Hi, we need a robot vacuum cleaner that also mops, for homes with pets and mostly hard floors. People complain that robots leave a dirty strip along the skirting board and drag wet cloth over the rugs. It will carry our name and be built under contract, 50,000 a year. From above I don't want to see a single screw, and the owner must get the dust bin and the mop cloths out without tools.

It has to go under furniture with 115 mm clear, fit our station's 390 mm bay and weigh no more than 4.5 kg. The mop should reach at least 25 mm past the robot's own side. It must climb 20 mm door sills, keep wet cloth off rugs with 6 mm pile, drive at 0.25 m/s or more and map rooms in the dark. I want 2.5 hours of quiet cleaning per charge, and the label will read 14.4 V, 75 W. It should hold 180 ml of dirt and 70 ml of water. It must survive a 100 N knock from ahead, on its nose or on anything that stands up on top, and pass IEC 60335-2-2.

The station exists, so these are fixed. On the robot's rear there are two charging contacts, 28 x 11 mm, centred 56 mm above the floor and 31 mm each side of the centre line (20 V, 2 A). The water filler takes a 9 mm valve, 32 mm up, under the left contact. The infrared beacon needs a window on the centre line, 56 mm up. The dust is sucked out through a 40 x 10 mm opening in the underside, long side across, centred 136.5 mm ahead of the rearmost point. How you do the rest is up to you.

The designer's answer:

## What the floor and the station ask

At about 4.0 kg the robot weighs 39 N. Three demands shape it:

- **Edges.** The mop must pass the robot's own side by 25 mm, yet the robot must fit a 390 mm bay.
- **Rugs and sills.** Wet cloth must rise more than 6 mm, and the front must get onto a 20 mm step.
- **Energy.** 2.5 hours is long for a body this low.

The knock of 100 N is 2.5 times the robot's weight, so it needs solid stops, not springs.

## Choices that fix the layout

| Question | Option | Verdict |
|---|---|---|
| Mopping | Towed cloth | Rubs only at travel speed, 0.3 m/s |
| | **Two spinning pads** | Rim speed 20 rad/s x 66 mm = 1.3 m/s |
| Edge | Fixed pads | Even in a 390 mm body, the outline 97 mm behind centre is √(195² − 97²) = 169 mm out, 26 short of the side |
| | **Right pad on a swinging arm** | Reaches 208 mm from the centre line |
| Moving the arm | Motor geared to it | A 20 N push on the pad, 41 mm off the pivot, is 0.82 N m; a small gear motor stands 0.2 |
| | **Spring out, crank in** | A wall only bends the spring |
| Mapping | Camera alone | Blind in the dark |
| | **Laser scanner in a turret** | Adds 16.5 mm, for 101 in all |
| Cells | Four 18650 | 14.4 V x 2.6 Ah = 37 Wh, 1.3 h at 28 W |
| | **Eight** | 75 Wh, 2.7 h |

The wheels stand on the centre line across the body. The battery lies ahead of them, to offset the fan, tank and mops behind. Between them come the roller and the bin. Roller unit and bin meet on a 45 degree face, so the bin lifts straight out without dragging on the seal between them.

## Getting over a sill

The bumper's lower edge steps up to 22.5 mm at the nose. Behind it, two sloping runners beside the caster lift the front before the bumper's lower flanks reach the step. Each wheel hangs on a 60 mm arm that drops 27 degrees, or 27 mm, so the tyres keep touching while the body is up. The arm is also the gear case, with the motor on its pivot axis, where its weight hardly loads the suspension.

## Mops that lift, swing and yield

Each mop's gear case slides on a 5 mm steel post. A spring presses it down; an eccentric cam lifts it 7 mm. The cam stops just past each dead centre, so its motor holds no load at either end.

The right case also turns 83 degrees on its post. A torsion spring holds it out with about 0.16 N m. The crank goes round the far side of its motor, where it bears at most 14.9 / (22.5 + 14.9) = 0.4 of the arm's torque. It too runs from dead centre to dead centre.

Retracted, the pads overlap by 1.4 mm, which leaves no dry line between them. Water drips through windows in the pad carriers, 39 mm from each pad's axis. The pump runs only with the arm in, because the nozzles are fixed.

## Torque needed and given

| Axis | Needs | Has |
|---|---|---|
| Wheels | Carpet drag 0.15 x 39 N / 2 x 35 mm = 0.10 N m; on a 20 mm sill's edge 39 N / 2 x 31.6 mm = 0.62 for a moment | 0.25, peak 0.8; 5 W motor, 64:1 |
| Pads | About 6 N x 0.5 x 46 mm = 0.14 N m | 0.15, peak 0.4; 5 W motor, 41:1 |
| Mop lift | At most about 20 N x 4.1 mm = 0.08 N m | 0.10, peak 0.12; 298:1 |
| Mop swing | 0.25 x 0.4 = 0.10 N m | 0.10, peak 0.2; 298:1 |
| Roller | To be tested | 0.07, peak 0.15; 12 W motor, 7:1 |
| Side brush | To be tested | 0.03, peak 0.15; bought gear motor |

The wheel's axle runs in two bronze bushes. Each mop spindle runs in two ball bearings behind a lip seal, and the roller's driven end in a ball bearing.

## Materials and processes at 50,000 a year

This volume pays for moulds, so screw bosses, bearing seats and stops are moulded in.

| Pieces | Material | Process, and what it asks |
|---|---|---|
| Chassis, housing, bottom cover | PC-ABS V0 | Injection moulding; flame-retardant round cells and board |
| Bumper, turret cap | PC-ABS | Injection moulding; slides for the bumper's windows |
| Panel, lid, bin, roller frame, pad carriers | ABS | Injection moulding; draft on tall walls |
| Gear cases and covers | PA6-GF30 | Injection moulding; the mop sleeve is then reamed |
| Plastic gears | PA6 and acetal, alternating | Injection moulding; cored to an even web |
| Motor pinions | 42CrMo4 | Metal injection moulding, with a D-shaped bore |
| Axle gear | Zinc | Die casting, in one with its axle |
| Cams, crank | Sintered steel | Pressed along the shaft |
| Tyres | TPE | Moulded over the ABS hub |
| Roller | Aluminium 6063-T6, natural rubber | Sawn tube; pressed sleeve of fins |
| Caster stem | C10C steel | Cold heading |
| Charging contacts | Brass | Stamped and nickel plated |
| Seals of bin lid, bin outlet and fan | Foam | Die cut |
| Seal between roller unit and bin | EPDM rubber | Pressed |

Motors, bearings, fan, scanner, camera, pump, battery pack and filter are bought.

## Thirty plugs and some water

The main board lies above the battery and has 30 sockets. Pack, dock, pump and speaker have socket types that fit nowhere else, so a motor's 14.4 V can't reach the pump or the speaker. The harness runs back on both sides of the bin, with free loops at the moving mops. Water tubes stay behind the bin, away from the board, and a standpipe leads an overfill out underneath.

## Building and servicing it

The gearboxes are built aside. Caster, sensors, wheels, roller unit, mops, tank and fan then go onto the chassis, followed by the board. Scanner and keys are plugged in on loops while the housing is held above the chassis. Then come housing, bumper, battery and bottom cover, and last the roller with its guard, side brush, pads, bin and lid.

Top panel and turret are screwed from inside. The lid is held by magnets, the pads peel off hook-and-loop, and the roller's guard snaps off. The battery comes out from below, after the side brush's screw and the bottom cover's six.

## Against the brief

| Target | Verdict |
|---|---|
| 390 mm bay | Met: 353 over the soft side brush; the retracted pads' rims turn within a radius of 183 |
| 115 mm clear | Met: 101 |
| 4.5 kg | Met on an estimate of 4.0 |
| Mop 25 mm past the side | Met in size: 208 − 176 = 32; whether the spring keeps the arm out in use is to be tested |
| 20 mm sill | To be tested; the shape clears it, but from rest the tyres need a grip of 31.6 / 15 = 2.1, beyond plain rubber's, so their grooves must hook the edge; failing that, larger wheels |
| 6 mm pile | Missed: the pads rise 7, which leaves 1 as the robot drives off a rug, less the rug's backing and the cloth's sag; the backing alone is usually thicker than that. Before release the cams must lift the pads higher by backing plus sag, measured on real rugs, with stronger lift motors in a body made taller to suit |
| 0.25 m/s | Met: about 82 rpm on a 35 mm radius, 0.30 m/s |
| Dark rooms | Met by the laser scanner |
| 2.5 h | To be tested; needs an average under 75 / 2.5 = 30 W, estimated 28 |
| 14.4 V, 75 W | To be tested; the ratings of the units that run while it mops add up to 71 W, without board, speaker, lift and swing motors |
| 180 ml dirt | To be tested: about 220 ahead of the filter, but only some 110 of it lies below the inlet's mouth; unless dirt packs higher, the inlet must be raised or the bin enlarged |
| 70 ml water | Met: about 77 |
| 100 N knock | To be tested; the bumper lands on four chassis ribs at up to 35 MPa, the turret's posts see about 22 |
| Station | Met: contacts 56 up and 31.4 off centre, 0.4 out on 28 wide; valve 32 up, window 56 up, port 173 − 36.5 = 136.5 from the rear |
| No visible screws | Met: even with the mop out, the two outer screw heads on its gear case lie about 3.5 mm inside the outline of the housing's wall; 5 mm farther from the case's motor, their edges would show by about 1 mm |
| Bin and cloths without tools | Met: lid and bin lift out by hand, the cloths peel off |
| IEC 60335-2-2 | To be tested, with blocked motors and an overfilled tank |
| 50,000 a year | Not shown: the processes suit it, but cycle times, assembly time and cost must be worked out |
| Buyer's name | Not in the model yet; artwork and place are to be asked for |
| Pet hair | To be tested; the roller has end flanges, and comes out for cleaning |

The model doesn't yet have the changes due before release, chiefly the higher mop lift, with its stronger motors and taller body.

These weak spots stay open:

- With the arm out, a 75 mm strip between the pads stays dry until the next lane, which must run with the arm in.
- The swing spring beats the pad's rated torque by only 0.01 N m, so a snagged pad folds the arm in; it needs a stronger spring and swing motor.
- That spring also loads the right mop's slide, so friction eats much of its lift spring's force, which must be matched to the pressure measured on the pad.
- If the right wheel drops while the arm is fully out, its tyre nudges the pad and the arm gives way; the outer stop must come in by about 5 degrees.
- With every motor at its current limit, and the fan and 5 V units running, the robot draws 9.6 A, close to the 10 A fuse; the controller must slow the fan before that.
- Creep of the wheel gear cases' covers, fatigue of the right mop's lift spring, and the strength of the bumper's side strips and the side brush's screw, need tests.

design.py (build123d, millimetres) builds the pieces and their assembly, and ends with product, the parts list, where each made piece names the folder of its shop programs. Its other words: bodies: what moves as one, the first standing still; joins: how the copies of a body hold; joints: a tree, each at 0 in the pose drawn; stops: copies that meet at the end of a range; couples: gears, screws, belts and cables; followers: pushed along until they touch; rolls: how it runs on the floor; springs: their two ends; cables: drawn only; order: each copy with the way it comes from, and how far; show: about six seconds of the product at work; along: threaded on before the wire is fixed; bends: pressed aside as the other moves; limbs: a latch, tab or flap that bends as part of its piece; yearly: how many are made in a year; spec: the ratings, loads, sizes and flows of such a product; drives: what moves each axis; tools: tool points with their payload. Part 1 of 4:

FILE: design.py
"""Robot vacuum cleaner with two spinning mops, the right one on a swinging arm. It drives toward -x."""

import math
from functools import cache

from build123d import *


DRAFT = 0.6  # degrees, on moulded faces over 3 high
WALL, THIN, THICK = 2.5, 2, 3  # shells; gear cases and small covers; the chassis's floor and the bumper
PRESS, BOND = 0.09, 0.06  # interference of a metal part in a precision moulding; play of a sintered part that is bonded on a flatted shaft
PILOT, CLEAR, BOSS, PILOT_DEPTH = 2.1, 2.9, 5.6, 7.2  # for 2.6 x 8 thread-forming screws
EAR = 1.5  # thickness of the fixing ear of a bought unit
SIDES = (-1, 1)  # left, right


def polar(r, angle, about=(0, 0)):
    return about[0] + r * math.cos(math.radians(angle)), about[1] + r * math.sin(math.radians(angle))


def bearing_to(a, b):
    return math.degrees(math.atan2(b[1] - a[1], b[0] - a[0]))


def both(*points):
    """Each point on the left and on the right."""
    return [(x, side * y) for x, y in points for side in SIDES]


# Body
SKIRT_Z, FLOOR_Z, SPLIT_Z, SHOULDER_Z, DECK_Z, TOP_Z = 17.5, 20.5, 60, 78, 82, 84.5
CEILING_Z = DECK_Z - WALL
REAR_R, FRONT_R, LID_R, SEAM = 173, 166.5, 156, 0.5
REAR_FROM_X, BUMPER_TO_X = 7, -4  # the gap on each side
BUMPER_R, BUMPER_X, BUMPER_TRAVEL, BUMPER_Z = 176, -1, 4, SKIRT_Z - 0.2
TURRET, RING_R, CAP_R, CAP_Z, SLIT_Z = (-67, 0), 44, 33, 101, (86.5, 94)
KEY_X, KEY_PITCH, KEY_D, PIN_HOLE = -123, 17, 8, polar(38, 38)
VENT_ANGLE, VENT_COLUMNS, VENT_ROWS, VENT_PITCH, VENT_D, VENT_Z = -45, 23, 8, (5.5, 4), 2.2, 28
CONTACT_ANGLE, CONTACT_Z, CONTACT, CONTACT_SEAT, CONTACT_T = 10.5, 56, (28, 11), 171.8, 0.5
VALVE_Z, VALVE_D = 32, 9
KEYS = [(KEY_X, k * KEY_PITCH) for k in (-1, 0, 1)]

# Fixings of the shells
SHELL_POSTS = [(-120, -88), (-98, 84), *both((20, 158)), (98, -126), (140, 80)]
PANEL_SCREWS, CAP_SCREWS, CUP_Z = [(-141, 0)] + both((-88, 110)), [polar(39.5, a, TURRET) for a in (0, 180)], 73
MAGNETS, MAGNET_D, MAGNET_H, MAGNET_Z = both((-5, 97), (135, 30)), 6, 3, 78.7
COVER_Z, COVER_RIM_Z, COVER_R, COVER_SCREWS = 10, 14.5, 160, both((-114, 50), (-57.5, 50)) + [(-108, -106), (-88, 88)]
KEY_BOARD_Z, KEY_BOARD, KEY_SCREWS, BOARD_T = 71.1, (KEY_X - 9, KEY_X + 9, -36, 48), both((KEY_X, 31)), 1.6
LIDAR_SCREWS, LIDAR_EAR_Z = [polar(42, a, TURRET) for a in (45, 135, 225, 315)], 72

# Bumper's guides, springs and windows
BUMPER_SCREWS = [polar(171.6, 180 + a, (BUMPER_X, 0)) for a in (-78, -38, 38, 78)]
BUMPER_BOSS_Z, STRIP_Z, FLANGE_Z = 27, BUMPER_Z - 2.2, 80.5
TAB_X, TAB_Y, TAB_T, TAB_W, FLAG_Y, BUMPER_YAW = -147, 55, 2.4, 9, 67, 1
BUMPER_SPRING_Z, BUMPER_SEAT_X, BUFFER_YS = 24.5, -126, (42, 86)
WINDOW, WINDOW_Z, WALL_EYE_ANGLE, WALL_EYE_Z = (60, 18), 49, 101, 48

# A sill of 20 passes under the bumper's nose, and two runners beside the caster lift the robot onto it
NOSE_Z, NOSE_Y, RUNNER_Y = 22.5, 77, 24.5
RUNNER = [(-172.5, 21.2), (-146, 5), (-112, 5), (-100, COVER_Z)]  # its sole, in x and z

# Gears: (module, pinion's teeth, wheel's teeth) of each stage
SHIFT, BACKLASH, PIN_D = 0.35, 0.1, 2
WHEEL_STAGES = [(0.5, 12, 48), (0.7, 12, 48), (0.8, 12, 48)]
MOP_STAGES = [(0.5, 12, 42), (0.5, 12, 42), (0.7, 12, 40)]
ROLLER_STAGES = [(0.6, 12, 56), (0.8, 20, 30)]
CASE_WALL, CASE_TOP = 1.8, 13.2  # wheel and roller cases, from the outside of the floor
TAIL_SEAT, PINION_W, CAM_W = 6.92, 5, 4  # the seat of a tail bush, 7 across; widths of pinions and lift cams
# Catalogue motors: across, long, screw spacing, screw thread, across the bearing boss, its height
MOTOR_370, MOTOR_385, MOTOR_25 = (24.4, 30.8, 17, 3, 6.5, 1.5), (27.7, 38, 16, 2.6, 10, 2.5), (25, 40, 17, 3, 7, 2.5)
SHAFT_FLAT, TAG_H, TAG_IN = 0.4, 2, 3.7  # depth of a motor's flat; its solder tags' height when bent over, and their place from the rim
N20_LONG, N20_TAG = 24, 4  # the N20 gear motor at 298:1; its tags from the axis


def centres(stage):
    return stage[0] * (stage[1] + stage[2]) / 2


# Drive wheels
TRACK, TYRE_R, TYRE_W, HUB_R, TREADS = 235, 35, 18, 30, 20
WHEEL_SHAFTS = [(sum(map(centres, WHEEL_STAGES[:k])), 0) for k in range(4)]  # motor, two pins, axle
AXLE = WHEEL_SHAFTS[-1]
PIVOT_X, ARM_Y, DROP = -AXLE[0], TRACK / 2 + TYRE_W / 2 + 1, 27
ARM_RADII, HORN, HORN_R, JOURNAL_R, STUB_R = (14.6, 20, 22.4), 28, 3.5, 13.8, 4
ARM_SCREWS = both((12, 18.2), polar(24, 40, AXLE))
WELL = [(-77.5, 104.5), (39, 104.5), (39, 148.5), (-52, 148.5), (-56, 145.2), (-77.5, 145.2)]
HOOD_Z, HOOD_SCREWS = 74.5, [(-81.5, 132), (-5, 152.5), (43, 120)]
HOOD_EARS = (180, 90, 0)  # the way that each points
SPRING_POST, WHEEL_SPRING_Z = (31, 135), TYRE_R + HORN
HORN_DROPPED = polar(HORN, 90 - DROP, (PIVOT_X, TYRE_R))  # x and z
DROP_SWITCH, DROP_EAR, DROP_TRAVEL = (HORN_DROPPED[0] + 6.3, ARM_Y - 7.2), (9.5, 0), 1.5

# Caster
CASTER, CASTER_R, CASTER_W, TRAIL, CASTER_WELL_R, CASTER_ROOF_Z, STEM_D = (-130, 0), 12, 14, 7, 21.5, 29, 4

# Roller unit
ROLLER_X, ROLLER_R, ROLLER_FINS, TUBE_D, TUBE_WALL, TUBE_Y = -20, 20, 6, 20, 2, (-78, 83)
FRAME_Y, FRAME_PIVOT, FLOAT, FRAME_Z = (-86, 94.5), (-65, 78.5, 23), 8, 4.5
FRAME_SCREWS = [(side * 27.2, 3) for side in SIDES]  # from the roller's axis
ROLLER_IDLER, ROLLER_MOTOR_ANGLE = polar(centres(ROLLER_STAGES[1]), 104), 43
ROLLER_SHAFTS = [polar(centres(ROLLER_STAGES[0]), ROLLER_MOTOR_ANGLE + 90, ROLLER_IDLER), ROLLER_IDLER, (0, 0)]
ROLLER_CASE_SCREWS = [polar(16.8, -15), polar(16.8, 195), polar(15.8, 62, ROLLER_SHAFTS[0])]
FACET, MOUTH, HOOK_Y = 24.5, (14, 72), 45  # the mouth's face from the axis, at 45 degrees
SEAL_H, SEAL_FOOT, SEAL_LIP, SEAL_FLARE = 11, (3, 1.2), 1, 25  # its seal: free height; width and thickness of the foot; the lip, and its lean
ROLLER_BAY, GUARD_X, GUARD_Z, INTAKE_X = (-51, 11, -104, 104), (-48.8, 8.8), FRAME_Z - THIN, (-41.5, -3)
RAMP_X, RAMP, HEEL_X, HEEL = -30, 22, 7.8, 37  # where and how steeply the guard's sole rises ahead and behind
SKID_X, SKID_YS, HEEL_SKID_X, HEEL_SKID_Y = -58, (-70, -22, 22, 70), 19, 56
SWEEP = 0.4  # the soft fins and the side brush reach so far into the floor
BRUSH, BRUSH_R = (-104.5, 108.5), 68  # its tips reach the bumper's side line, and clear the wheel to 20 of its drop

# Mops
MOP_POST, MOP_ARM, ARM_OUT, SWING, PAD_R, CARRIER_R = (51, 101), 58, 45, 83, 66, 64
MOP_HOME = polar(MOP_ARM, ARM_OUT - SWING, MOP_POST)
CARRIER_WINDOWS, WINDOW_RADII, CARRIER_NOTCHES, NOTCH_DEEP, PAD_T, PAD_HOLE = 6, (33, 42), 72, 1.4, 6, 34
CLOTH_T, TAPE_T, BINDING_T = 4, 1, 0.3  # a pad is cloth, loop and hook
# Their gear cases, lift and swing
LEFT_ARM, LIFT, MOP_FLOAT = 50, 7, 1.2  # a pad rises by LIFT, and can sink by MOP_FLOAT
MOP_RISE, MOP_STOP = LIFT + 0.4, (45, -8)  # pushed up by hand, a mop meets a stop under the deck; where the left one meets it
ECCENTRIC = (LIFT + MOP_FLOAT) / 2
CAM_TURN = math.degrees(math.acos(1 - MOP_FLOAT / ECCENTRIC))  # from its lower stop to where it takes the mop's load
MOP_POSTS = [polar(-MOP_ARM, LEFT_ARM, (MOP_HOME[0], -MOP_HOME[1])), MOP_POST]
MOP_ANGLES, LIFT_ANGLES = (LEFT_ARM, ARM_OUT), (262, 200)
MOP_FLOOR_Z, MOP_RIM_Z, SLEEVE_Z, LEVER_Z, POST_D, POST_TOP_Z = 21.5, 37, 27, (56.5, 60.5), 5, 77
MOP_MOTOR, SPINDLE, MOP_LEAN, SLEEVE_D = (20.5, 0), (MOP_ARM, 0), 35, POST_D + 0.1
MOP_IDLER = polar(centres(MOP_STAGES[0]), MOP_LEAN, MOP_MOTOR)
WEB_T, WEB_Y, WEB_LONG, WEB_SPLAY = 1.6, 3.2, 11, 15  # the sleeve's webs: thickness, inner face from the post's axis, length, angle to the arm
STEM_AF, STEM_MAGNET_D, SOCKET_Z, MOP_WINDOW = 8, 5, (12, 23), (41, 64.5, 50.2)  # window: from and to in degrees, top
CAM_Z, CAM_R, LIFT_FACE, LIFT_STRAP = 32, 7, 13, 33
MOP_FLANGE_Z = CAM_Z + CAM_R - ECCENTRIC + 0.02
MOP_SEAT_Z, MOP_CEILING_Z = MOP_RIM_Z + 1.2, CEILING_Z + 1.2  # the motor is sunk in the cover, and the deck is thinned over its tags
SWING_REACH, SWING_AIM, SWING_Z, SWING_TURN = 22.5, 246, 45.5, -10  # the swing motor from the post, its face and its turn
CRANK_PIN_R, CRANK_HUB_R, CRANK_Z, LEVER_REACH = 3, 3.8, (47.6, 52, 56.2, 67), 38.5
SWING_WIRE, SWING_COIL_R, SWING_COIL_Z, SWING_LEGS, LEG_ANGLE = 1.3, 6.9, (41.5, 56.5), (28, 21), 200  # legs: the fixed one, and the lever's
PEG_REACH, PEG_ANGLE, PEG_R = 20, 60, 1.75  # the lever's peg for that spring
STRAP, STRAP_T, STRAP_SPAN, STRAP_HOLE = (27, 8), 1.2, 20, 4.2


def corner_angle(a, b, opposite):
    return math.degrees(math.acos((a * a + b * b - opposite * opposite) / (2 * a * b)))


MOP_SHAFTS = [MOP_MOTOR, MOP_IDLER, polar(centres(MOP_STAGES[1]), bearing_to(MOP_IDLER, SPINDLE) - corner_angle(centres(MOP_STAGES[1]), math.dist(MOP_IDLER, SPINDLE), centres(MOP_STAGES[2])), MOP_IDLER), SPINDLE]
MOP_RADII = (14, 13.5, 13.5, 17.2)
MOP_SCREWS = [polar(15.1, 125, MOP_IDLER), polar(15.7, -85, MOP_MOTOR), polar(18.8, -90, SPINDLE), polar(20.9, 113, SPINDLE)]  # the last two stay under the deck when the arm is out
MOP_FLANK = bearing_to(SPINDLE, MOP_IDLER) - math.degrees(math.acos((MOP_RADII[3] - MOP_RADII[1]) / math.dist(SPINDLE, MOP_IDLER)))  # the way that the case's outer flank faces
# The crank goes round the far side of its motor, from one dead centre to the other, and bears 0.4 of the arm's torque at most
SWING_MOTOR, CRANK = polar(SWING_REACH, SWING_AIM, MOP_POST), SWING_REACH * math.sin(math.radians(SWING / 2))
CRANK_ANGLE, CRANK_TURN, TAIL_ANGLE = SWING_AIM + SWING / 2 + 90, 180 + SWING, SWING_AIM + SWING / 2 - ARM_OUT
PEG_LEG_ANGLE = ARM_OUT + PEG_ANGLE - math.degrees(math.asin((SWING_COIL_R + SWING_WIRE / 2 + PEG_R) / PEG_REACH))

# Bin, air and water
BIN, BIN_TOP_Z, BIN_LEDGE_Z, BIN_WALL, BIN_FACE, BIN_HOOK_Y = (-17, 58, -59.5, 59.5), 76, 67, 1.8, 35, 35
BIN_WELL, OUTLET, PORT = (-21.2, 62.2, -61.4, 61.4), (70, 26, 38), (31.5, 41.5, -20, 20)  # outlet: wide, from and to in z
BIN_TOE_X, BIN_TOE_Y, BIN_TOE_Z = 24, 48, 26  # face, place and top of two toes under the bin's slope
FILTER_X, DUCT_X, DUCT_Z, OUTLET_SEAL_T, BIN_SEAL_T, BIN_LID_Z = (43, 51), 59.7, 39, 3, 1.5, BIN_TOP_Z + 1
OUTLET_SEAL, FLAP, FAN_RING = (OUTLET[0] + 8, OUTLET[2] - OUTLET[1] + 7), (29.2, 46.5, -23.5, 23.5), (44, 34, 4)
INLET_SEAT, INLET_WALL, INLET_RIB, INLET_RIBS = BIN_FACE + 10, 1.2, (5.5, 1.4), 7  # the neck of the inlet, and the ribs that bear its flap
INLET_FLAP, INLET_FLAP_T, INLET_HINGE = (-24, -1, -38, 38), 0.5, -18
GRIP, GRIP_Z, LATCH_W = (18, 38, 4, 22), 66, 20  # a finger's pocket in the bin's lid, and its floor
FAN, FAN_TURN, FAN_Z, FAN_LUG_Z, FAN_MOUNT, NOZZLE = (98, 0), 12, 44.3, 54, 3.5, (10, 30, 50.5, 67.5)
FAN_LUGS, DUCT_SCREWS = [polar(36.5, a) for a in (48, 138, 218)], both((72, 39.5)) + [polar(27.5, 25, FAN)]
TANK_RADII, TANK_ANGLE, TANK_Z, TANK_SCREWS, TANK_BARB = (130, 166), 24, 43.5, both(polar(150, 26)), (150, -12)
PUMP, PUMP_EAR, PUMP_Z, DOCK_EYE, DRIPS, OVERFLOW = (146, 28), 13, 52, (156, 0), both((129, 87)), polar(140, 20)

# Battery, board and sensors
BATTERY, BATTERY_H, BAY, BAY_Z, BATTERY_SOCKET = (-101, -63, -67, 67), 38, (-102, -62, -70, 70), 50.1, (-82, -61)
BOARD_Z, BOARD_SCREWS = 57, both((-140, 12), (-96, 54), (-67, 28))
BOARD = [(-145, -50), (-128, -74), (-88, -74), (-88, -58), (-76, -58), (-76, -74), (-59, -74), (-59, -42), (-50, -34), (-50, 34), (-59, 42), (-59, 74), (-128, 74), (-145, 50)]
PH, XH = (2, 3.9, 4.5, 6, 8), (2.5, 4.9, 5.75, 7, 9.8)  # JST plugs: pitch, length of one way, wide, high, high when mated
ZH, PICOBLADE = (1.5, 3, 3.5, 4.5, 5.6), (1.25, 3, 3.2, 4.2, 5.2)  # JST ZH and Molex PicoBlade, likewise
PHD, BATTERY_WAYS = (2, 3.9, 5, 6.5, 8.8), 5  # the pack's JST PHD, likewise, and the ways in each of its two rows
SOCKETS = {  # one on the main board for each unit, and one pinout for each series and size: ways, place, turn
    "battery": (9, (-116, -61), 0), "dock": (2, (-63.5, -68), 90),
    "fan": (8, (-63.5, -45.5), 90), "left wheel": (7, (-97.5, -69.5), 0), "right wheel": (7, (-102, 69.5), 180),
    "keys": (6, (-116, 60), 180), "camera": (5, (-140.5, 25.5), 270), "lidar": (4, (-71.5, -41.5), 90),
    "cliff 1": (3, (-129.5, 60), 180), "cliff 2": (3, (-140.5, 37), 270), "cliff 3": (3, (-140.5, -33.5), 90), "cliff 4": (3, (-119, -69.5), 0),
    "left bumper": (3, (-140.5, -43), 90), "right bumper": (3, (-140.5, 46.5), 270), "left drop": (3, (-94, -63.5), 0), "right drop": (3, (-88.8, 69.5), 180),
    "carpet": (3, (-140.5, -24), 90), "wall": (3, (-122.5, 69.5), 180), "dock receiver": (3, (-71.5, -52), 90), "arm in": (3, (-74, 61.5), 180), "arm out": (3, (-64.5, 61.5), 180),
    "left mop": (2, (-71.5, -60.5), 90), "right mop": (2, (-66.2, 69.5), 180), "left lift": (2, (-71.5, -68), 90), "right lift": (2, (-80.6, 69.5), 180),
    "swing": (2, (-73.4, 69.5), 180), "roller": (2, (-82, -53.5), 0), "brush": (2, (-114.3, 69.5), 180), "pump": (2, (-63.5, -59.3), 90), "speaker": (2, (-110.5, -69.5), 0),
}
SERIES = {"battery": XH, "dock": XH, "pump": ZH, "speaker": PICOBLADE}  # each of these fits no other socket; the rest are PH
LOW_Z, HIGH_Z, LOOP_Z, BEND = 72.3, 75.5, 77.9, 3.5  # the levels of the harness and of its service loops; bend radius in diameters
KEY_SOCKET = (KEY_X, 42.5)
SENSOR_Z, CLIFF_R, CLIFF_ANGLES, CLIFF = 26, 140, (125.8, 165, 195, 232), (4.5, 12.5, -8, 8)  # the outer two look down in the wheels' tracks
CARPET_EYE, CARPET_OFFSET, BUMPER_SWITCHES = (-125, -34), 10, both((-121.5, FLAG_Y))
CAMERA_SCREWS, CAMERA_Z, WALL_EYE = both((-153, 22)), 46, (-20, 155.5)
SPEAKER, SPEAKER_R = (-99.5, -90), 14
SPEAKER_SCREWS = [polar(17.5, a, SPEAKER) for a in (135, 315)]


# Sketches

def disc(r, *places):
    with BuildSketch() as sketch:
        with Locations(*(places or [(0, 0)])):
            Circle(r)
    return sketch.sketch


def outline(points, r=0, inset=0):
    """A polygon with corners of radius r, drawn in by inset."""
    if sum(a[0] * b[1] - a[1] * b[0] for a, b in zip(points, [*points[1:], points[0]])) < 0:
        points = points[::-1]
    with BuildSketch() as sketch:
        Polygon(*points, align=None)
        if inset:
            offset(amount=-inset, kind=Kind.INTERSECTION)
        if r:
            fillet(sketch.vertices(), r)
    return sketch.sketch


def block(x0, x1, y0, y1, r=0, inset=0):
    x0, x1, y0, y1 = min(x0, x1) + inset, max(x0, x1) - inset, min(y0, y1) + inset, max(y0, y1) - inset
    return outline([(x0, y0), (x1, y0), (x1, y1), (x0, y1)], r)


def oblong(length, width, r=0):
    return block(-length / 2, length / 2, -width / 2, width / 2, r)


def hexagon(across):
    return outline([polar(across / math.sqrt(3), 60 * k) for k in range(6)])


def flatted(d, low, high):
    """A round shaft, cut off below y = low and above y = high."""
    with BuildSketch() as sketch:
        Circle(d / 2)
        add(block(-d, d, low, high), mode=Mode.INTERSECT)
    return sketch.sketch


def belt(*circles, inset=0):
    """The outline stretched round circles (centre, radius), taken anticlockwise."""
    circles = [(centre, r - inset) for centre, r in circles]
    pairs = list(zip(circles, circles[1:] + circles[:1]))
    normals = [bearing_to(a, b) - math.degrees(math.acos((ra - rb) / math.dist(a, b))) for (a, ra), (b, rb) in pairs]
    with BuildSketch() as sketch:
        with BuildLine():
            for k, ((a, ra), (b, rb)) in enumerate(pairs):
                ThreePointArc(*(polar(ra, normals[k - 1] + (normals[k] - normals[k - 1]) % 360 * f, a) for f in (0, 0.5, 1)))
                Line(polar(ra, normals[k], a), polar(rb, normals[k], b))
        make_face()
    return sketch.sketch


def sector(r0, r1, a0, a1, r=0):
    with BuildSketch() as sketch:
        with BuildLine():
            ThreePointArc(*(polar(r1, a) for a in (a0, (a0 + a1) / 2, a1)))
            Line(polar(r1, a1), polar(r0, a1))
            ThreePointArc(*(polar(r0, a) for a in (a1, (a0 + a1) / 2, a0)))
            Line(polar(r0, a0), polar(r1, a0))
        make_face()
        if r:
            fillet(sketch.vertices(), r)
    return sketch.sketch


def merged(*sketches, less=(), within=None):
    with BuildSketch() as sketch:
        for item in sketches:
            add(item)
        for item in less:
            add(item, mode=Mode.SUBTRACT)
        if within:
            add(within, mode=Mode.INTERSECT)
    return sketch.sketch


def teeth(stage, wheel):
    """Involute teeth of a stage's pinion or wheel, at 20 degrees, shifted against each other."""
    module, count, shift, alpha = stage[0], stage[2 if wheel else 1], -SHIFT if wheel else SHIFT, math.radians(20)
    pitch = module * count / 2
    base, root, tip = pitch * math.cos(alpha), pitch - module * (1.25 - shift), pitch + module * (1 + shift)
    involute = lambda angle: math.tan(angle) - angle
    half = lambda r: math.degrees((math.pi / 2 + 2 * shift * math.tan(alpha) - BACKLASH) / count + involute(alpha) - involute(math.acos(min(base / r, 1))))
    start = max(base, root)
    flank = (start, (start + tip) / 2, tip)
    edges = []
    for middle in (360 * k / count for k in range(count)):
        edges += [Edge.make_three_point_arc(*(polar(r, middle + way * half(r)) for r in flank)) for way in SIDES]
        edges.append(Edge.make_line(polar(tip, middle - half(tip)), polar(tip, middle + half(tip))))
        edges.append(Edge.make_line(polar(root, middle + half(start)), polar(root, middle + 360 / count - half(start))))
        if root < start:
            edges += [Edge.make_line(*(polar(r, middle + way * half(start)) for r in (root, start))) for way in SIDES]
    return Face(Wire(edges))


# Features

def drafted(sketch, z0, z1, draft=None):
    """The sketch at z0, drawn to z1 and narrowing on the way."""
    draft = DRAFT * (abs(z1 - z0) > 3.01) if draft is None else draft
    solids = [Solid.extrude(Pos(0, 0, z0) * face, (0, 0, z1 - z0)) for face in sketch.faces()]
    sides = lambda solid: [face for face in solid.faces() if abs(face.normal_at().Z) < 0.5]
    return Compound([solid.draft(sides(solid), Plane((0, 0, z0), z_dir=(0, 0, z1 - z0)), draft) if draft else solid for solid in solids])


def pad(sketch, z0, z1, draft=None, mode=Mode.ADD):
    add(drafted(sketch, z0, z1, draft).solids(), mode=mode)


def pocket(sketch, z0, z1, draft=None):
    pad(sketch, z0, z1, draft, Mode.SUBTRACT)


def bore(d, z0, z1, *places):
    pocket(disc(d / 2, *places), z0, z1, 0)


def pilots(mouth, floor, *places):
    pocket(disc(PILOT / 2 + 0.03, *places), mouth, floor)


def across(sketch, angle, r0, r1, z):
    """The sketch drawn outward from r0 to r1 along a level ray."""
    return Rot(0, 0, angle) * Pos(0, 0, z) * along_x(sketch, r0, r1)


def along_x(sketch, x0, x1):
    """A sketch in y and z, drawn from x0 to x1."""
    return Plane.YZ * drafted(sketch, x0, x1, 0)


def along_y(sketch, y0, y1):
    """A sketch in x and z, drawn from y0 to y1."""
    return Plane.XZ * drafted(sketch, -y0, -y1, 0)


def turned(points, rounds=()):
    """A profile of (radius, z) revolved about z; rounds: (corner, radius)."""
    with BuildPart() as part:
        with BuildSketch(Plane.XZ) as profile:
            add(outline(points))
            for corner, r in rounds:
                fillet(profile.vertices().sort_by_distance((*corner, 0))[0], r)
        revolve(axis=Axis.Z)
    return part.part


def seat(d, mouth, floor, *places, lead=0.4):
    """A parallel hole with a lead-in chamfer."""
    profile = [(0, mouth), (d / 2 + lead, mouth), (d / 2, mouth + math.copysign(lead, floor - mouth)), (d / 2, floor), (0, floor)]
    add([at(place) * turned(profile) for place in places or [(0, 0)]], mode=Mode.SUBTRACT)


def bearing_seat(d, mouth, floor, place=(0, 0)):
    """Eight crush ribs, 1 % tight, grip a ball bearing whatever the moulding's scatter."""
    seat(d + 0.1, mouth, floor, place)
    pad(disc(0.5, *(polar(0.99 * d / 2 + 0.5, angle, place) for angle in range(0, 360, 45))), floor, mouth + math.copysign(0.8, floor - mouth), 0)


def spigot(d, root, end, lead=0.4):
    """A parallel journal on z with a lead-in chamfer."""
    add(turned([(0, root), (d / 2, root), (d / 2, end + math.copysign(lead, root - end)), (d / 2 - lead, end), (0, end)]))


def posts(places, foot, top, depth=PILOT_DEPTH):
    """Screw bosses with their pilot holes; tall ones are cored from the foot."""
    way = math.copysign(1, top - foot)
    tall = abs(top - foot) > 16
    pad(disc(BOSS / 2 + 0.01 * abs(top - foot), *places), foot, top)
    pilots(top, top - way * (depth + 2 if tall else max(depth, abs(top - foot))), *places)
    if tall:
        pocket(disc(1.8, *places), foot - way * THICK, top - way * (depth + 2))


def at(point, z=0, turn=0):
    return Location((*point, z), (0, 0, turn))


def under(point, z, turn=0):
    return Location((*point, z), (180, 0, -turn))


def spot(place, point=(0, 0, 0)):
    return tuple((place * Pos(*point)).position)


def between(a, b):
    return Location(Plane(origin=a, z_dir=Vector(b) - Vector(a)))


def meshed(shafts, stages, output_turn=0):
    """The place of each gear of a train, turned so that its teeth stand in the gaps of the next."""
    turns = [output_turn]
    for a, b, (_, pinion, wheel) in list(zip(shafts, shafts[1:], stages))[::-1]:
        line = bearing_to(a, b)
        turns.insert(0, (line + (line + 180 + 180 / wheel - turns[0]) * wheel / pinion) % 360)
    return [at(shaft, 0, turn) for shaft, turn in zip(shafts, turns)]


def motor_screws(motor, angle=90, about=(0, 0)):
    return [polar(side * motor[2] / 2, angle, about) for side in SIDES]


def strap_screws(place):
    return [spot(place, (side * STRAP_SPAN / 2, 0, 0))[:2] for side in SIDES]


# Places of the sub-assemblies
ARMS = [Location(Plane((PIVOT_X, side * ARM_Y, TYRE_R), (1, 0, 0), (0, side, 0))) for side in SIDES]
ROLLER_CASE = Location(Plane((ROLLER_X, FRAME_Y[0], ROLLER_R), (1, 0, 0), (0, -1, 0)))
MOUTH_PLACE = Location(Plane((ROLLER_X, 0, ROLLER_R), (1, 0, -1), (1, 0, 1))) * Pos(-2.5, 0, 0)
INLET_FLAP_PLACE = MOUTH_PLACE * Pos(0, 0, INLET_SEAT)
MOP_PLANS = [at(post, 0, angle) for post, angle in zip(MOP_POSTS, MOP_ANGLES)]
MOPS = [plan * Pos(0, 0, MOP_FLOAT) for plan in MOP_PLANS]
LIFTS = [at(post, 0, angle) for post, angle in zip(MOP_POSTS, LIFT_ANGLES)]
LIFT_STRAPS = [lift * at((LIFT_STRAP, 0), CAM_Z + 5, 90) for lift in LIFTS]
PIVOT_STRAPS = [at(point, FRAME_PIVOT[2] + 2.2) for point in both(FRAME_PIVOT[:2])]
SWING_PLACE = at(SWING_MOTOR, SWING_Z, SWING_TURN)
CLIFFS = [at(polar(CLIFF_R, angle), 0, angle) for angle in CLIFF_ANGLES]
SENSOR_SCREWS = [spot(cliff)[:2] for cliff in CLIFFS] + [CARPET_EYE] + BUMPER_SWITCHES + SPEAKER_SCREWS
FAN_PLACE = at(FAN, 0, FAN_TURN)
FAN_SCREWS = [spot(FAN_PLACE, lug)[:2] for lug in FAN_LUGS]
PUMP_SCREWS = [(PUMP[0] + side * PUMP_EAR, PUMP[1]) for side in SIDES]


# Shells

def well(side, inset=0):
    return outline([(x, side * y) for x, y in WELL], 4 - inset, inset)


def saddles(side):
    """The seats of a wheel arm's two journals, half in the chassis and half in the hood."""
    return [along_y(disc(r + 0.15, (PIVOT_X, TYRE_R)), side * y0, side * y1) for r, y0, y1 in ((JOURNAL_R, 103, 108), (STUB_R, 142, 146))]


def duct(inset=0):
    return belt(((DUCT_X + 4, -36), 4), (FAN, 26), ((DUCT_X + 4, 36), 4), inset=inset)


def make_chassis():
    """The tray that carries every module"""
    with BuildPart() as part:
        pad(merged(disc(FRONT_R), merged(disc(REAR_R - WALL - 0.3), within=block(REAR_FROM_X + 3, 200, -200, 200))), SKIRT_Z, FLOOR_Z)
        # Front rim, notched for the camera and the wall sensor
        pad(sector(FRONT_R - 2.3, FRONT_R, 86, 274), FLOOR_Z, SPLIT_Z)
        pocket(block(-170, -160, -19, 19), SPLIT_Z, WINDOW_Z - 9)
        pocket(at((0, 0), 0, WALL_EYE_ANGLE) * block(160, 170, -8, 8), SPLIT_Z, WALL_EYE_Z - 6)
        # Buffers, on which the bumper's wall lands at the end of its travel
        buffers = merged(*(block(-180, -100, side * (y - 1.2), side * (y + 1.2)) for y in BUFFER_YS for side in SIDES), less=[disc(FRONT_R - 1.5)])
        add((drafted(buffers, SKIRT_Z, SPLIT_Z - 0.5) & Pos(BUMPER_TRAVEL + 0.02, 0, 0) * bumper_room()).solids())
        # Rear rim, on which the housing's wall is located, and ribs along the front
        pad(merged(*(sector(167.7, 170, a, b) for a, b in ((68, 85), (-85, -68)))), FLOOR_Z, SPLIT_Z - 4)
        pad(sector(168, 170, -68.5, 38), FLOOR_Z, VENT_Z - 2)
        pad(merged(*(at((0, 0), 0, 180 + side * a) * block(156, FRONT_R - 1, -0.8, 0.8) for a in (10, 31, 53) for side in SIDES)), FLOOR_Z, WINDOW_Z - 9)
        # Stops that each lift cam meets just past its top and bottom
        pad(merged(*(lift * block(LIFT_FACE - 4.2, LIFT_FACE - 1, -CAM_R - 6, -CAM_R - 0.02) for lift in LIFTS)), FLOOR_Z, MOP_FLANGE_Z - 0.5)
        # Wheel wells with saddles
        for side in SIDES:
            pad(well(side), FLOOR_Z, TYRE_R)
            pocket(well(side, THIN), TYRE_R, FLOOR_Z)
            pocket(merged(well(side, THIN + 0.3), less=[block(25, 40, side * (ARM_Y + 0.5), side * 150)]), SKIRT_Z, FLOOR_Z)
            add(saddles(side), mode=Mode.SUBTRACT)
        posts(both(*HOOD_SCREWS), FLOOR_Z, TYRE_R)
        # Spring posts, tied to the wells' walls; their pegs end just under the hoods, which keep the hooks on
        with Locations(*both(SPRING_POST)):
            pad(merged(oblong(11, 2.8), oblong(2.2, 7), disc(2.3)), FLOOR_Z, WHEEL_SPRING_Z - 4.5)
            pad(disc(1.75), WHEEL_SPRING_Z - 4.5, HOOD_Z - THIN - 0.4)
            pad(block(0, 7, -1.6, 1.6), FLOOR_Z, TYRE_R - 0.3)
        # Gates that carry the harness on each side of the bin, with a horn that keeps it in
        for x, side, far in ((14.5, -1, 85), (14.5, 1, 71)):
            pad(block(x - 1.5, x + 1.5, side * (BIN_WELL[3] + 2.6), side * far), FLOOR_Z, HIGH_Z - 1.4)
            pad(block(x - 1.2, x + 3, side * (BIN_WELL[3] + 1), side * (BIN_WELL[3] + 4)), FLOOR_Z, DUCT_Z - 0.5)  # ties it to the well's wall
            pad(block(x - 0.8, x + 0.8, side * (far - 2.6), side * (far - 0.7)), HIGH_Z - 1.4, CEILING_Z - 0.4)
        # Posts of the sensors, and props under the board's front corners
        pad(merged(*(block(-137, -130, side * 44.5, side * 46.7) for side in SIDES)), FLOOR_Z, BOARD_Z)
        posts(SENSOR_SCREWS, FLOOR_Z, SENSOR_Z)
        posts(CAMERA_SCREWS + [WALL_EYE], FLOOR_Z, CAMERA_Z)
        pocket(merged(*(cliff * block(*CLIFF, 1, -0.4) for cliff in CLIFFS), disc(6.4, (CARPET_EYE[0] + CARPET_OFFSET, CARPET_EYE[1])), disc(SPEAKER_R - 3, SPEAKER)), SKIRT_Z, FLOOR_Z)
        # Battery bay and caster well, open below
        pad(block(*BAY, 3, -2.3), FLOOR_Z, BAY_Z + 2.3)
        pocket(block(*BAY, 1), SKIRT_Z, BAY_Z)
        posts(BOARD_SCREWS[2:], BAY_Z + 2.3, BOARD_Z, 5.9)
        pocket(at(BATTERY_SOCKET) * oblong(8, 15, 1), BAY_Z, BAY_Z + 2.3)
        pad(disc(CASTER_WELL_R + WALL, CASTER), FLOOR_Z, CASTER_ROOF_Z + WALL)
        pad(disc(5.6, CASTER), CASTER_ROOF_Z + WALL, CASTER_ROOF_Z + 11)
        pocket(disc(CASTER_WELL_R, CASTER), SKIRT_Z, CASTER_ROOF_Z)
        pocket(disc(3.75, CASTER), CASTER_ROOF_Z, CASTER_ROOF_Z + 5)
        seat(STEM_D + 0.2, CASTER_ROOF_Z + 5, CASTER_ROOF_Z + 11, CASTER)
        posts(BOARD_SCREWS[:2], CASTER_ROOF_Z + WALL, BOARD_Z)
        # Slots for the bumper's tabs and flags, and cradles for its springs
        for side in SIDES:
            y, flag = side * TAB_Y, side * FLAG_Y
            pocket(merged(block(TAB_X - 0.05, TAB_X + TAB_T + BUMPER_TRAVEL + 0.4, y - TAB_W / 2 - 0.15, y + TAB_W / 2 + 0.15), block(-144, -130.5, flag - 1.6, flag + 1.6)), SKIRT_Z, FLOOR_Z)
            pad(merged(block(BUMPER_SEAT_X - 12, BUMPER_SEAT_X + 2, y - 5, y + 5), less=[block(TAB_X, BUMPER_SEAT_X, y - 3.3, y + 3.3)]), FLOOR_Z, BUMPER_SPRING_Z + 5)
        # Side brush motor's seat
        bore(7.2, SKIRT_Z, FLOOR_Z, BRUSH)
        bore(3.4, SKIRT_Z, FLOOR_Z, *motor_screws(MOTOR_25, 90, BRUSH))
        # Roller bay, notched for the guard's rear skids, and the saddles of its pivots
        pocket(merged(block(*ROLLER_BAY, 2), *(block(0, HEEL_SKID_X + 2.5, side * HEEL_SKID_Y - 2.5, side * HEEL_SKID_Y + 2.5, 1) for side in SIDES)), SKIRT_Z, FLOOR_Z)
        for strap in PIVOT_STRAPS:
            x, y, top = spot(strap)
            pad(merged(*(block(x + way * 2.15, x + way * 4.6, y - 3.5, y + 3.5) for way in SIDES)), FLOOR_Z, top)
            pad(block(x - 3, x + 3, y - 3, y + 3), FLOOR_Z, FRAME_PIVOT[2] - 2.1)
            posts(strap_screws(strap), FLOOR_Z, top)
            bore(PILOT, SKIRT_Z, top, *strap_screws(strap))
        # Bin well, emptying port and fan duct
        pad(merged(block(16, DUCT_X + 2.3, BIN_WELL[2] - 2.3, BIN_WELL[3] + 2.3), less=[block(0, DUCT_X, *BIN_WELL[2:]), block(0, 70, -38, 38)]), FLOOR_Z, DUCT_Z)
        pad(merged(duct(), block(DUCT_X, DUCT_X + 4.5, -40.5, 40.5)), FLOOR_Z, DUCT_Z)
        pocket(duct(2.2), DUCT_Z, FLOOR_Z)
        pocket(block(DUCT_X - 1, DUCT_X + 3.5, -OUTLET[0] / 2, OUTLET[0] / 2), DUCT_Z, OUTLET[1])
        pocket(block(*FLAP, 3, -1), SKIRT_Z, FLOOR_Z)
        posts(DUCT_SCREWS, FLOOR_Z, DUCT_Z)
        # Lugs with a lead-in, which wedge the bin by its toes onto the outlet's seal
        lugs = merged(*(at(toe) * block(-3, 0, -4, 4) for toe in both((BIN_TOE_X, BIN_TOE_Y))))
        lead_in = outline([(BIN_TOE_X + 1, FLOOR_Z), (BIN_TOE_X + 1, BIN_TOE_Z + 1), (BIN_TOE_X - 2.25, BIN_TOE_Z + 1)])
        add((drafted(lugs, FLOOR_Z, BIN_TOE_Z) - along_y(lead_in, *BIN[2:])).solids())
        # Mops: feet of the posts, lift motors' cradles, round socket and guides on the left, curved slot on the right
        pad(disc(4.8, *MOP_POSTS), FLOOR_Z, SLEEVE_Z - 0.5)
        seat(POST_D - 0.06, SLEEVE_Z - 0.5, FLOOR_Z - 0.5, *MOP_POSTS)
        for lift, strap in zip(LIFTS, LIFT_STRAPS):
            pad(lift * block(LIFT_FACE - 1.4, LIFT_FACE + 25.6, -7.8, 7.8), FLOOR_Z, CAM_Z - 2.3)
            pocket(lift * block(LIFT_FACE - 0.1, LIFT_FACE + 24.1, -6.1, 6.1), CAM_Z - 2.3, CAM_Z - 5)
            pocket(lift * block(LIFT_FACE + 1.5, LIFT_FACE + 22.5, -5, 5), CAM_Z - 5, FLOOR_Z)
            posts(strap_screws(strap), FLOOR_Z, CAM_Z + 5)
        pad(MOP_PLANS[0] * disc(2.1, *(polar(MOP_RADII[3] + 2.2, 45 * side, SPINDLE) for side in SIDES)), FLOOR_Z, MOP_RIM_Z + LIFT)
        pocket(merged(MOP_PLANS[0] * disc(13, SPINDLE), disc(12.8, MOP_HOME), at(MOP_POST) * sector(MOP_ARM - 13.5, MOP_ARM + 13.5, ARM_OUT - SWING, 72), sector(163, 175, MOP_WINDOW[0], 66)), SKIRT_Z, FLOOR_Z)
        # Stop of the right arm when it is out, which takes a pull on the pad
        pad(MOP_PLANS[1] * at(MOP_IDLER, 0, MOP_FLANK) * block(MOP_RADII[1] - 0.16, MOP_RADII[1] + 10.5, -5.2, -2.8), FLOOR_Z, MOP_RIM_Z)
        # Swing motor's socket: it stands on two ledges, over a channel for its tags and leads
        socket, heel = at(SWING_MOTOR, 0, SWING_TURN), SWING_Z - N20_LONG
        pad(socket * oblong(15.8, 13.8, 2), FLOOR_Z, DUCT_Z - 6)
        pocket(socket * oblong(12.4, 10.4), DUCT_Z - 6, heel)
        pocket(socket * merged(oblong(11, 5.5), block(-3, 3, -12, 0)), DUCT_Z - 5, heel - TAG_H - 0.3)
        pocket(socket * block(-3, 3, 0, 7.5), DUCT_Z - 5, CAM_Z - 5)  # notch for the right lift cam's swing
        posts(strap_screws(SWING_PLACE), FLOOR_Z, SWING_Z)
        # Tank posts, the overflow's way out, and drip nozzles
        bore(5, SKIRT_Z, FLOOR_Z, OVERFLOW)
        posts(TANK_SCREWS, FLOOR_Z, TANK_Z)
        pad(disc(1.7, *DRIPS), FLOOR_Z, FLOOR_Z + 7)
        bore(1.4, SKIRT_Z, FLOOR_Z + 7, *DRIPS)
        # Hollow posts for the housing's screws, and bosses for the bottom cover's
        pad(disc(5.4, *SHELL_POSTS), FLOOR_Z, SPLIT_Z)
        pocket(disc(3.6, *SHELL_POSTS), SKIRT_Z, SPLIT_Z - THIN)
        bore(CLEAR, SPLIT_Z - THIN, SPLIT_Z, *SHELL_POSTS)
        pad(disc(BOSS / 2, *COVER_SCREWS), FLOOR_Z, SKIRT_Z + PILOT_DEPTH + 1.5)
        bore(PILOT, SKIRT_Z, SKIRT_Z + PILOT_DEPTH, *COVER_SCREWS)
    return part.part


def mop_window():
    """The opening through which the mop arm comes out"""
    return drafted(sector(167, 178, *MOP_WINDOW[:2]), SKIRT_Z - 1, MOP_WINDOW[2])


def vent_holes():
    """Tapered pins along y, the way of their slide"""
    pins = []
    for row in range(VENT_ROWS):
        for column in range(VENT_COLUMNS):
            x, y = polar(REAR_R, VENT_ANGLE + math.degrees(math.asin((column - VENT_COLUMNS / 2 + 0.25 + row % 2 / 2) * VENT_PITCH[0] / REAR_R)))
            half = max(0.7, VENT_D / 2 * -y / REAR_R)
            section = outline([(half * math.sin(a) / math.sin(math.pi / 3), 0.57 * VENT_D * math.cos(a)) for a in (k * math.pi / 3 for k in range(6))])  # six-sided
            pins += (Plane.XZ * drafted(at((x, VENT_Z + row * VENT_PITCH[1])) * section, 3 - y, -11 - y)).solids()
    return pins


def contact_seat(side):
    """A flat seat with a slot at each end for the contact's tabs, and on the left the refill valve's hole."""
    wide, high = CONTACT
    seat = lambda r, u: spot(at((0, 0), 0, side * CONTACT_ANGLE), (r, u, 0))[:2]
    ends = [seat(CONTACT_SEAT, way * (wide / 2 + 1)) for way in SIDES]
    slots = [[seat(r, way * u)[1] for r in (CONTACT_SEAT - 2.6, CONTACT_SEAT) for u in (wide / 2 - 0.8, wide / 2 + 1)] for way in SIDES]
    plan = merged(outline(ends + [(176, y) for _, y in ends[::-1]]), *(block(160, 176, min(ys), max(ys)) for ys in slots))
    valve = along_x(disc(VALVE_D / 2 + 0.6, (polar(REAR_R - 1.3, -CONTACT_ANGLE)[1], VALVE_Z)), 163, 176)
    return [drafted(plan, CONTACT_Z - high / 2 - 0.2, CONTACT_Z + high / 2 + 0.2, 0)] + [valve] * (side < 0)


def dock_window():
    """For the dock receiver"""
    return across(disc(2.5), 0, 168, 176, CONTACT_Z)


def rear_room():
    profile = [(0, SKIRT_Z - 1), (REAR_R - WALL, SKIRT_Z - 1), (REAR_R - WALL - 1, 78.3), (159, 81.2), (158.5, CEILING_Z), (0, CEILING_Z)]
    return turned(profile, [(profile[2], 1.5)])


def make_housing():
    """Deck, rear rim and rear wall in one; in front it steps down under the bumper."""
    rear = [(0, SKIRT_Z), (REAR_R, SKIRT_Z), (REAR_R - 1, 80.3), (LID_R + 0.6, TOP_Z), (LID_R + 0.5, DECK_Z), (0, DECK_Z)]
    front = [(0, SPLIT_Z), (FRONT_R - 0.3, SPLIT_Z), (FRONT_R - 0.6, SHOULDER_Z), (LID_R - 0.4, SHOULDER_Z), (LID_R - 0.5, DECK_Z), (0, DECK_Z)]
    front_room = [(0, SPLIT_Z - 1), (FRONT_R - 2.7, SPLIT_Z - 1), (FRONT_R - 3, SHOULDER_Z - WALL), (LID_R - 2.8, SHOULDER_Z - WALL), (LID_R - 2.9, CEILING_Z), (0, CEILING_Z)]
    behind = lambda x: drafted(block(x, 200, -200, 200), SKIRT_Z - 2, TOP_Z + 1)
    with BuildPart() as part:
        add(turned(rear, [(rear[2], 4)]))
        add(behind(REAR_FROM_X), mode=Mode.INTERSECT)
        pocket(disc(FRONT_R + 0.9), SKIRT_Z - 1, SPLIT_Z)
        add(turned(front, [(front[2], 1.5)]))
        add([turned(front_room), rear_room() & behind(REAR_FROM_X + 2.3)], mode=Mode.SUBTRACT)
        # Bin opening with its collar, and holes for the LiDAR's head and the keys
        pad(block(*BIN_WELL, 4, -2.2), CEILING_Z, 68.5)
        pad(merged(*(block(-8, end, side * BIN_WELL[3], side * (BIN_WELL[3] + 2)) for side, end in zip(SIDES, (BIN_WELL[1], 22)))), 68.5, 52)
        pocket(block(*BIN_WELL, 2), CEILING_Z, DECK_Z)
        pocket(block(*BIN_WELL, 2), 52, CEILING_Z)
        pocket(merged(disc(30, TURRET), disc(KEY_D / 2 + 0.4, *KEYS)), CEILING_Z, DECK_Z)
        # Bosses for the chassis, LiDAR and key board
        pad(disc(3.1, *SHELL_POSTS), CEILING_Z + 1.5, SPLIT_Z)
        pilots(SPLIT_Z, CEILING_Z, *SHELL_POSTS)
        posts(LIDAR_SCREWS, CEILING_Z, LIDAR_EAR_Z)
        posts(KEY_SCREWS, CEILING_Z, KEY_BOARD_Z + BOARD_T)
        # Cups for the bosses of panel and cap and for the lid's magnets
        pad(disc(5, *PANEL_SCREWS, *CAP_SCREWS), CEILING_Z, CUP_Z)
        pocket(disc(3.1, *PANEL_SCREWS, *CAP_SCREWS), DECK_Z, CUP_Z + THIN)
        bore(CLEAR, CUP_Z, CUP_Z + THIN, *PANEL_SCREWS, *CAP_SCREWS)
        pad(disc(6.2, *MAGNETS), CEILING_Z, MAGNET_Z - MAGNET_H - 1.2)
        pocket(disc(4.5, *MAGNETS), DECK_Z, MAGNET_Z)
        bore(MAGNET_D + 0.06, MAGNET_Z - MAGNET_H, MAGNET_Z, *MAGNETS)
        # Sockets for the mop posts, the roller unit's upper stop and deck ribs
        pad(disc(5, *MOP_POSTS), CEILING_Z, POST_TOP_Z)
        seat(POST_D + 0.1, POST_TOP_Z, CEILING_Z + 1, *MOP_POSTS, lead=0.6)
        pad(block(-49, -38, -57, -55), CEILING_Z, roller_stop_z())
        pad(merged(*(block(70, 150, side * 44, side * 45.6) for side in SIDES)), CEILING_Z, CEILING_Z - 3)
        # Upper stops of the mops: a post over the left one's cover, and a collar round the right one's spring, over its lever
        rise = MOP_FLOAT + MOP_RISE + 0.02
        pad(MOP_PLANS[0] * at(MOP_STOP) * merged(oblong(7, 2), oblong(2, 7)), CEILING_Z, MOP_RIM_Z + THIN + rise)
        pad(merged(disc(6.3, MOP_POST), less=[disc(4.7, MOP_POST)]), CEILING_Z, LEVER_Z[1] + rise)
        # Ribs that pass a load on the deck straight to the wheels' stops, and room over the mop motors' tags
        pad(merged(*(block(-25, 8, side * (ARM_Y + 0.3), side * (ARM_Y + 1.9)) for side in SIDES)), CEILING_Z, HOOD_Z + 0.1)
        swept = at(MOP_POST) * sector(MOP_MOTOR[0] - 11, MOP_MOTOR[0] + 11, ARM_OUT - SWING - 30, ARM_OUT + 30, 4)
        pocket(merged(MOP_PLANS[0] * disc(11, MOP_MOTOR), swept), CEILING_Z, MOP_CEILING_Z)
        # Glides that carry the bumper's flange, a stop for the exhaust duct, and a finger recess under the lid's left edge
        pad(merged(*(at((0, 0), 0, 180 + side * a) * block(161, 164, -1, 1) for a in (25, 75) for side in SIDES)), SHOULDER_Z, FLANGE_Z - 0.1)
        pad(FAN_PLACE * block(9, 19, -85.8, -84), CEILING_Z, NOZZLE[3])
        pad(merged(block(-19.5, 8, -146, -160), within=disc(LID_R - 1.5)), CEILING_Z, SHOULDER_Z - WALL)
        pocket(block(-17, 5.5, -148.5, -160, 3), DECK_Z, SHOULDER_Z)
        # Contact seats, windows and exhaust holes
        add(contact_seat(-1) + contact_seat(1) + [mop_window(), dock_window()], mode=Mode.SUBTRACT)
        add(vent_holes(), mode=Mode.SUBTRACT)
    return part.part

def roller_stop_z():
    """The top of the roller's motor when the unit has risen all the way."""
    x, _, z = spot(ROLLER_CASE, ROLLER_SHAFTS[0])
    pivot = FRAME_PIVOT[::2]
    return polar(math.dist(pivot, (x, z)), bearing_to(pivot, (x, z)) + FLOAT, pivot)[1] + MOTOR_385[0] / 2 + 0.02


def top_plate(x0, x1):
    return merged(disc(LID_R), less=[disc(RING_R + 0.3, TURRET)], within=block(x0, x1, -200, 200))


def make_front_panel():
    with BuildPart() as part:
        pad(top_plate(-200, TURRET[0] - SEAM / 2), DECK_Z, TOP_Z)
        chamfer(part.edges().group_by(Axis.Z)[-1], 0.4)
        bore(KEY_D + 0.4, DECK_Z, TOP_Z, *KEYS)
        posts(PANEL_SCREWS, DECK_Z, CUP_Z + THIN)
    return part.part


def make_lid():
    with BuildPart() as part:
        pad(top_plate(TURRET[0] + SEAM / 2, 200), DECK_Z, TOP_Z)
        chamfer(part.edges().group_by(Axis.Z)[-1], 0.4)
        pad(disc(4.3, *MAGNETS), DECK_Z, MAGNET_Z + 0.05)  # magnet bosses
        bore(MAGNET_D + 0.06, MAGNET_Z, MAGNET_Z + MAGNET_H, *MAGNETS)
    return part.part


def cap_cone(grow=0):
    """The cone on which the cap's skirt, its posts and the ring's bore lie."""
    return turned([(0, DECK_Z - 1), (CAP_R + 1.3 + grow, DECK_Z - 1), (CAP_R + grow, SLIT_Z[1]), (0, SLIT_Z[1])])


def make_turret_cap():
    top = [(0, SLIT_Z[1]), (CAP_R - 0.1, SLIT_Z[1]), (CAP_R - 0.6, CAP_Z), (0, CAP_Z)]
    ring = [(CAP_R, SLIT_Z[0]), (CAP_R + 2, SLIT_Z[0]), (RING_R - 2, TOP_Z + 0.8), (RING_R, TOP_Z + 0.8), (RING_R, DECK_Z), (RING_R - 1.8, DECK_Z), (RING_R - 1.8, TOP_Z - 1), (CAP_R, TOP_Z + 0.3)]
    bosses, (sill, lintel) = [(x - TURRET[0], y) for x, y in CAP_SCREWS], SLIT_Z
    root, waist, crown = sill - 1.5, sill + 1.5, lintel + 3
    flare = turned([(CAP_R - 1, root), (CAP_R + 5, root), (CAP_R + 1.4, waist), (CAP_R + 0.8, lintel), (CAP_R - 1, crown)])
    buttress = flare & along_x(outline([(-4.5, root), (4.5, root), (2.2, waist), (2, crown), (-2, crown), (-2.2, waist)]), 0, RING_R)
    with BuildPart() as part:
        add(turned(ring, [(ring[3], 0.7)]))
        # Four posts, which flare into the ring and stand on the deck
        with PolarLocations(0, 4, 45):
            add(buttress)
        add(cap_cone(), mode=Mode.SUBTRACT)
        add(turned(top, [(top[2], 1.5)]))
        with PolarLocations(0, 4, 45):
            add(drafted(block(CAP_R - 2, CAP_R + 3, -2, 2), lintel, root) & cap_cone(0.3))
            pad(block(CAP_R - 1.8, CAP_R + 0.7, -1.8, 1.8), root, DECK_Z, DRAFT)
        pocket(disc(CAP_R - 2.2), SLIT_Z[1], CAP_Z - THIN)
        pad(disc(BOSS / 2, *bosses), TOP_Z, CUP_Z + THIN)
        bore(PILOT, CUP_Z + THIN, CUP_Z + THIN + PILOT_DEPTH, *bosses)
        bore(1.6, DECK_Z, SLIT_Z[0], PIN_HOLE)
    return part.part


def make_keypad():
    """Three flush keys on a silicone mat that stands on the key board; it is translucent under its paint, for the lamps"""
    foot = KEY_BOARD_Z + BOARD_T
    with BuildPart() as part:
        pad(oblong(16, 53, 2), foot, CEILING_Z, 0)
        pocket(oblong(13, 50, 1), foot, CEILING_Z - 1, 0)
        with Locations(*((0, y) for _, y in KEYS)):
            pad(disc(KEY_D / 2), CEILING_Z, TOP_Z + 0.1, 0)
            pad(disc(1.5), CEILING_Z - 1, foot + 5.2)  # just clear of a tactile switch 5 high
        fillet(part.edges().group_by(Axis.Z)[-1], 0.5)
    return part.part


def bumper_ends():
    return drafted(block(-200, BUMPER_TO_X, -200, 200), BUMPER_Z - 1, TOP_Z + 1)


def bumper_room():
    return Pos(BUMPER_X, 0, 0) * turned([(0, BUMPER_Z - 1), (BUMPER_R - THICK, BUMPER_Z - 1), (BUMPER_R - THICK - 1, FLANGE_Z - 1), (BUMPER_R - THICK - 2, FLANGE_Z), (0, FLANGE_Z)])


def front_window(grow=0):
    """For the camera and line laser"""
    return across(oblong(WINDOW[0] + 2 * grow, WINDOW[1] + 2 * grow, 6 + grow), 180, 166, 182, WINDOW_Z)


def wall_window():
    """For the wall sensor"""
    return along_y(at((polar(BUMPER_R - 1.5, WALL_EYE_ANGLE)[0], WALL_EYE_Z)) * oblong(14, 9, 3), 163, 180)


def under_nose(rise=0):
    """All that lies under the bumper's lower edge, which steps up in front"""
    edge = [(200, BUMPER_Z), (NOSE_Y, BUMPER_Z), (NOSE_Y - 7, NOSE_Z)]
    return Pos(0, 0, rise) * along_x(outline([(200, -20), *edge, *((-y, z) for y, z in edge[::-1]), (-200, -20)]), -220, 40)


def make_bumper():
    skin = [(159.6, BUMPER_Z), (BUMPER_R, BUMPER_Z), (BUMPER_R - 1, 82.3), (164.5, 83.8), (159.6, 81.8)]
    with BuildPart() as part:
        add(Pos(BUMPER_X, 0, 0) * turned(skin, [(skin[2], 3), (skin[3], 3)]))
        add(bumper_room(), mode=Mode.SUBTRACT)
        add(bumper_ends(), mode=Mode.INTERSECT)
        add([front_window(), wall_window(), under_nose()], mode=Mode.SUBTRACT)
        add(along_y(outline([(BUMPER_TO_X - 6, TOP_Z), (BUMPER_TO_X, DECK_Z), (BUMPER_TO_X, TOP_Z)]), -BUMPER_R, BUMPER_R), mode=Mode.SUBTRACT)  # the ends are bevelled
        pad(merged(disc(BOSS / 2, *BUMPER_SCREWS), *(at(screw, 0, bearing_to((BUMPER_X, 0), screw)) * block(0, 2.8, -BOSS / 2, BOSS / 2) for screw in BUMPER_SCREWS)), BUMPER_BOSS_Z, BUMPER_Z)
        bore(PILOT, BUMPER_Z, BUMPER_Z + PILOT_DEPTH, *BUMPER_SCREWS)
    return part.part


def window_arc(r):
    """All that lies within r of the bumper's axis, as seen from the window, whose z points ahead."""
    return along_y(disc(r), -30, 30)


def make_window():
    """Infrared-clear pane, with a flange that is glued behind the bumper's wall"""
    inner = BUMPER_R - THICK - 0.7
    with BuildPart() as part:
        pad(oblong(WINDOW[0] + 6, WINDOW[1] + 6, 8), 160, 180, 0)
        add(window_arc(inner), mode=Mode.INTERSECT)
        add(drafted(oblong(WINDOW[0] - 0.2, WINDOW[1] - 0.2, 6), 160, 180, 0) & window_arc(inner + THICK))
        add(window_arc(inner - 1.2), mode=Mode.SUBTRACT)
        add(drafted(oblong(WINDOW[0] - 3, WINDOW[1] - 3, 4.6), 160, 180) & window_arc(inner + THICK - 1.5), mode=Mode.SUBTRACT)
    return part.part


def make_right_strip():
    """Screwed under the bumper's flank. Its tab slides in the chassis and bears a spring, and its flag trips a switch;
    a touch from the side swings the bumper about the other tab"""
    rim = at((BUMPER_X, 0)) * sector(162, BUMPER_R, 92, 152, 2)
    tongue = outline([(-156, TAB_Y - 6), (-135, TAB_Y - 6), (-135, 100), (-156, NOSE_Y)], 2)
    bevelled = [(0, STRIP_Z), (BUMPER_R - 1.6, STRIP_Z), (BUMPER_R - 0.5, STRIP_Z + 1.1), (BUMPER_R - 0.5, BUMPER_Z), (0, BUMPER_Z)]
    with BuildPart() as part:
        pad(merged(rim, tongue), STRIP_Z, BUMPER_Z)
        add(Pos(BUMPER_X, 0, 0) * turned(bevelled), mode=Mode.INTERSECT)
        pad(block(TAB_X, TAB_X + TAB_T, TAB_Y - TAB_W / 2, TAB_Y + TAB_W / 2), BUMPER_Z, BUMPER_SPRING_Z + 5)
        pad(block(-143, -135.2, FLAG_Y - 0.9, FLAG_Y + 0.9), BUMPER_Z, SENSOR_Z + 4)
        seat(CLEAR, STRIP_Z, BUMPER_Z, *BUMPER_SCREWS[:2], lead=1.05)  # countersunk
    return part.part


def make_left_strip():
    with BuildPart() as part:
        add(make_right_strip())
        mirror(about=Plane.XZ, mode=Mode.REPLACE)
    return part.part


def skid_slots():
    """The guard's skids begin inside these, so that a sill meets no edge."""
    return [drafted(block(SKID_X - 1.2, -48, y - 2.4, y + 2.4, 1), COVER_Z - 1, COVER_RIM_Z + 1, 2) for y in SKID_YS]


def runner(y):
    """A rib on each face of the cover; ahead of the battery it bears on the chassis."""
    (tip, high), back, middle = RUNNER[0], RUNNER[-1][0], COVER_Z + 1
    profile = outline([*RUNNER, (back, middle), (-130, middle), (-140, SKIRT_Z), (-FRONT_R + 1, SKIRT_Z), (-FRONT_R + 0.8, high + 0.7), (tip, high + 0.7)])
    return [along_y(profile, y - 2, y + 2) & drafted(block(tip - 1, back + 1, y - 1.3, y + 1.3), middle, end) for end in (0, NOSE_Z)]


def make_bottom_cover():
    """Closes the battery bay and the front of the underside"""
    plan = lambda inset: merged(disc(COVER_R - inset), within=outline([(-170, -170), (-73, -170), (-73, -103), (-51.5, -103), (-51.5, 103), (-73, 103), (-73, 170), (-170, 170)], 0, inset))
    with BuildPart() as part:
        pad(plan(0), COVER_RIM_Z, COVER_Z, 35)
        pocket(plan(2.4), COVER_RIM_Z, COVER_Z + THIN, 35)
        pad(disc(4.9, *COVER_SCREWS), COVER_Z + THIN, SKIRT_Z)
        pocket(disc(3.1, *COVER_SCREWS), COVER_Z, SKIRT_Z - THIN)
        bore(CLEAR, SKIRT_Z - THIN, SKIRT_Z, *COVER_SCREWS)
        pad(merged(*(block(BAY[0] + 4, BAY[1] - 4, side * (BATTERY[3] + 0.3), side * (BATTERY[3] + 2)) for side in SIDES)), COVER_Z + THIN, SKIRT_Z)
        openings = [disc(CASTER_WELL_R - 0.5, CASTER), disc(5, BRUSH), disc(6.4, (CARPET_EYE[0] + CARPET_OFFSET, CARPET_EYE[1]))]
        openings += [cliff * block(*CLIFF, 2, 0.3) for cliff in CLIFFS] + [at(SPEAKER) * block(x - 1, x + 1, -8, 8, 0.9) for x in range(-8, 9, 4)]
        pocket(merged(*openings), COVER_Z, COVER_Z + THIN)
        add(skid_slots(), mode=Mode.SUBTRACT)
        add(runner(-RUNNER_Y) + runner(RUNNER_Y))
    return part.part
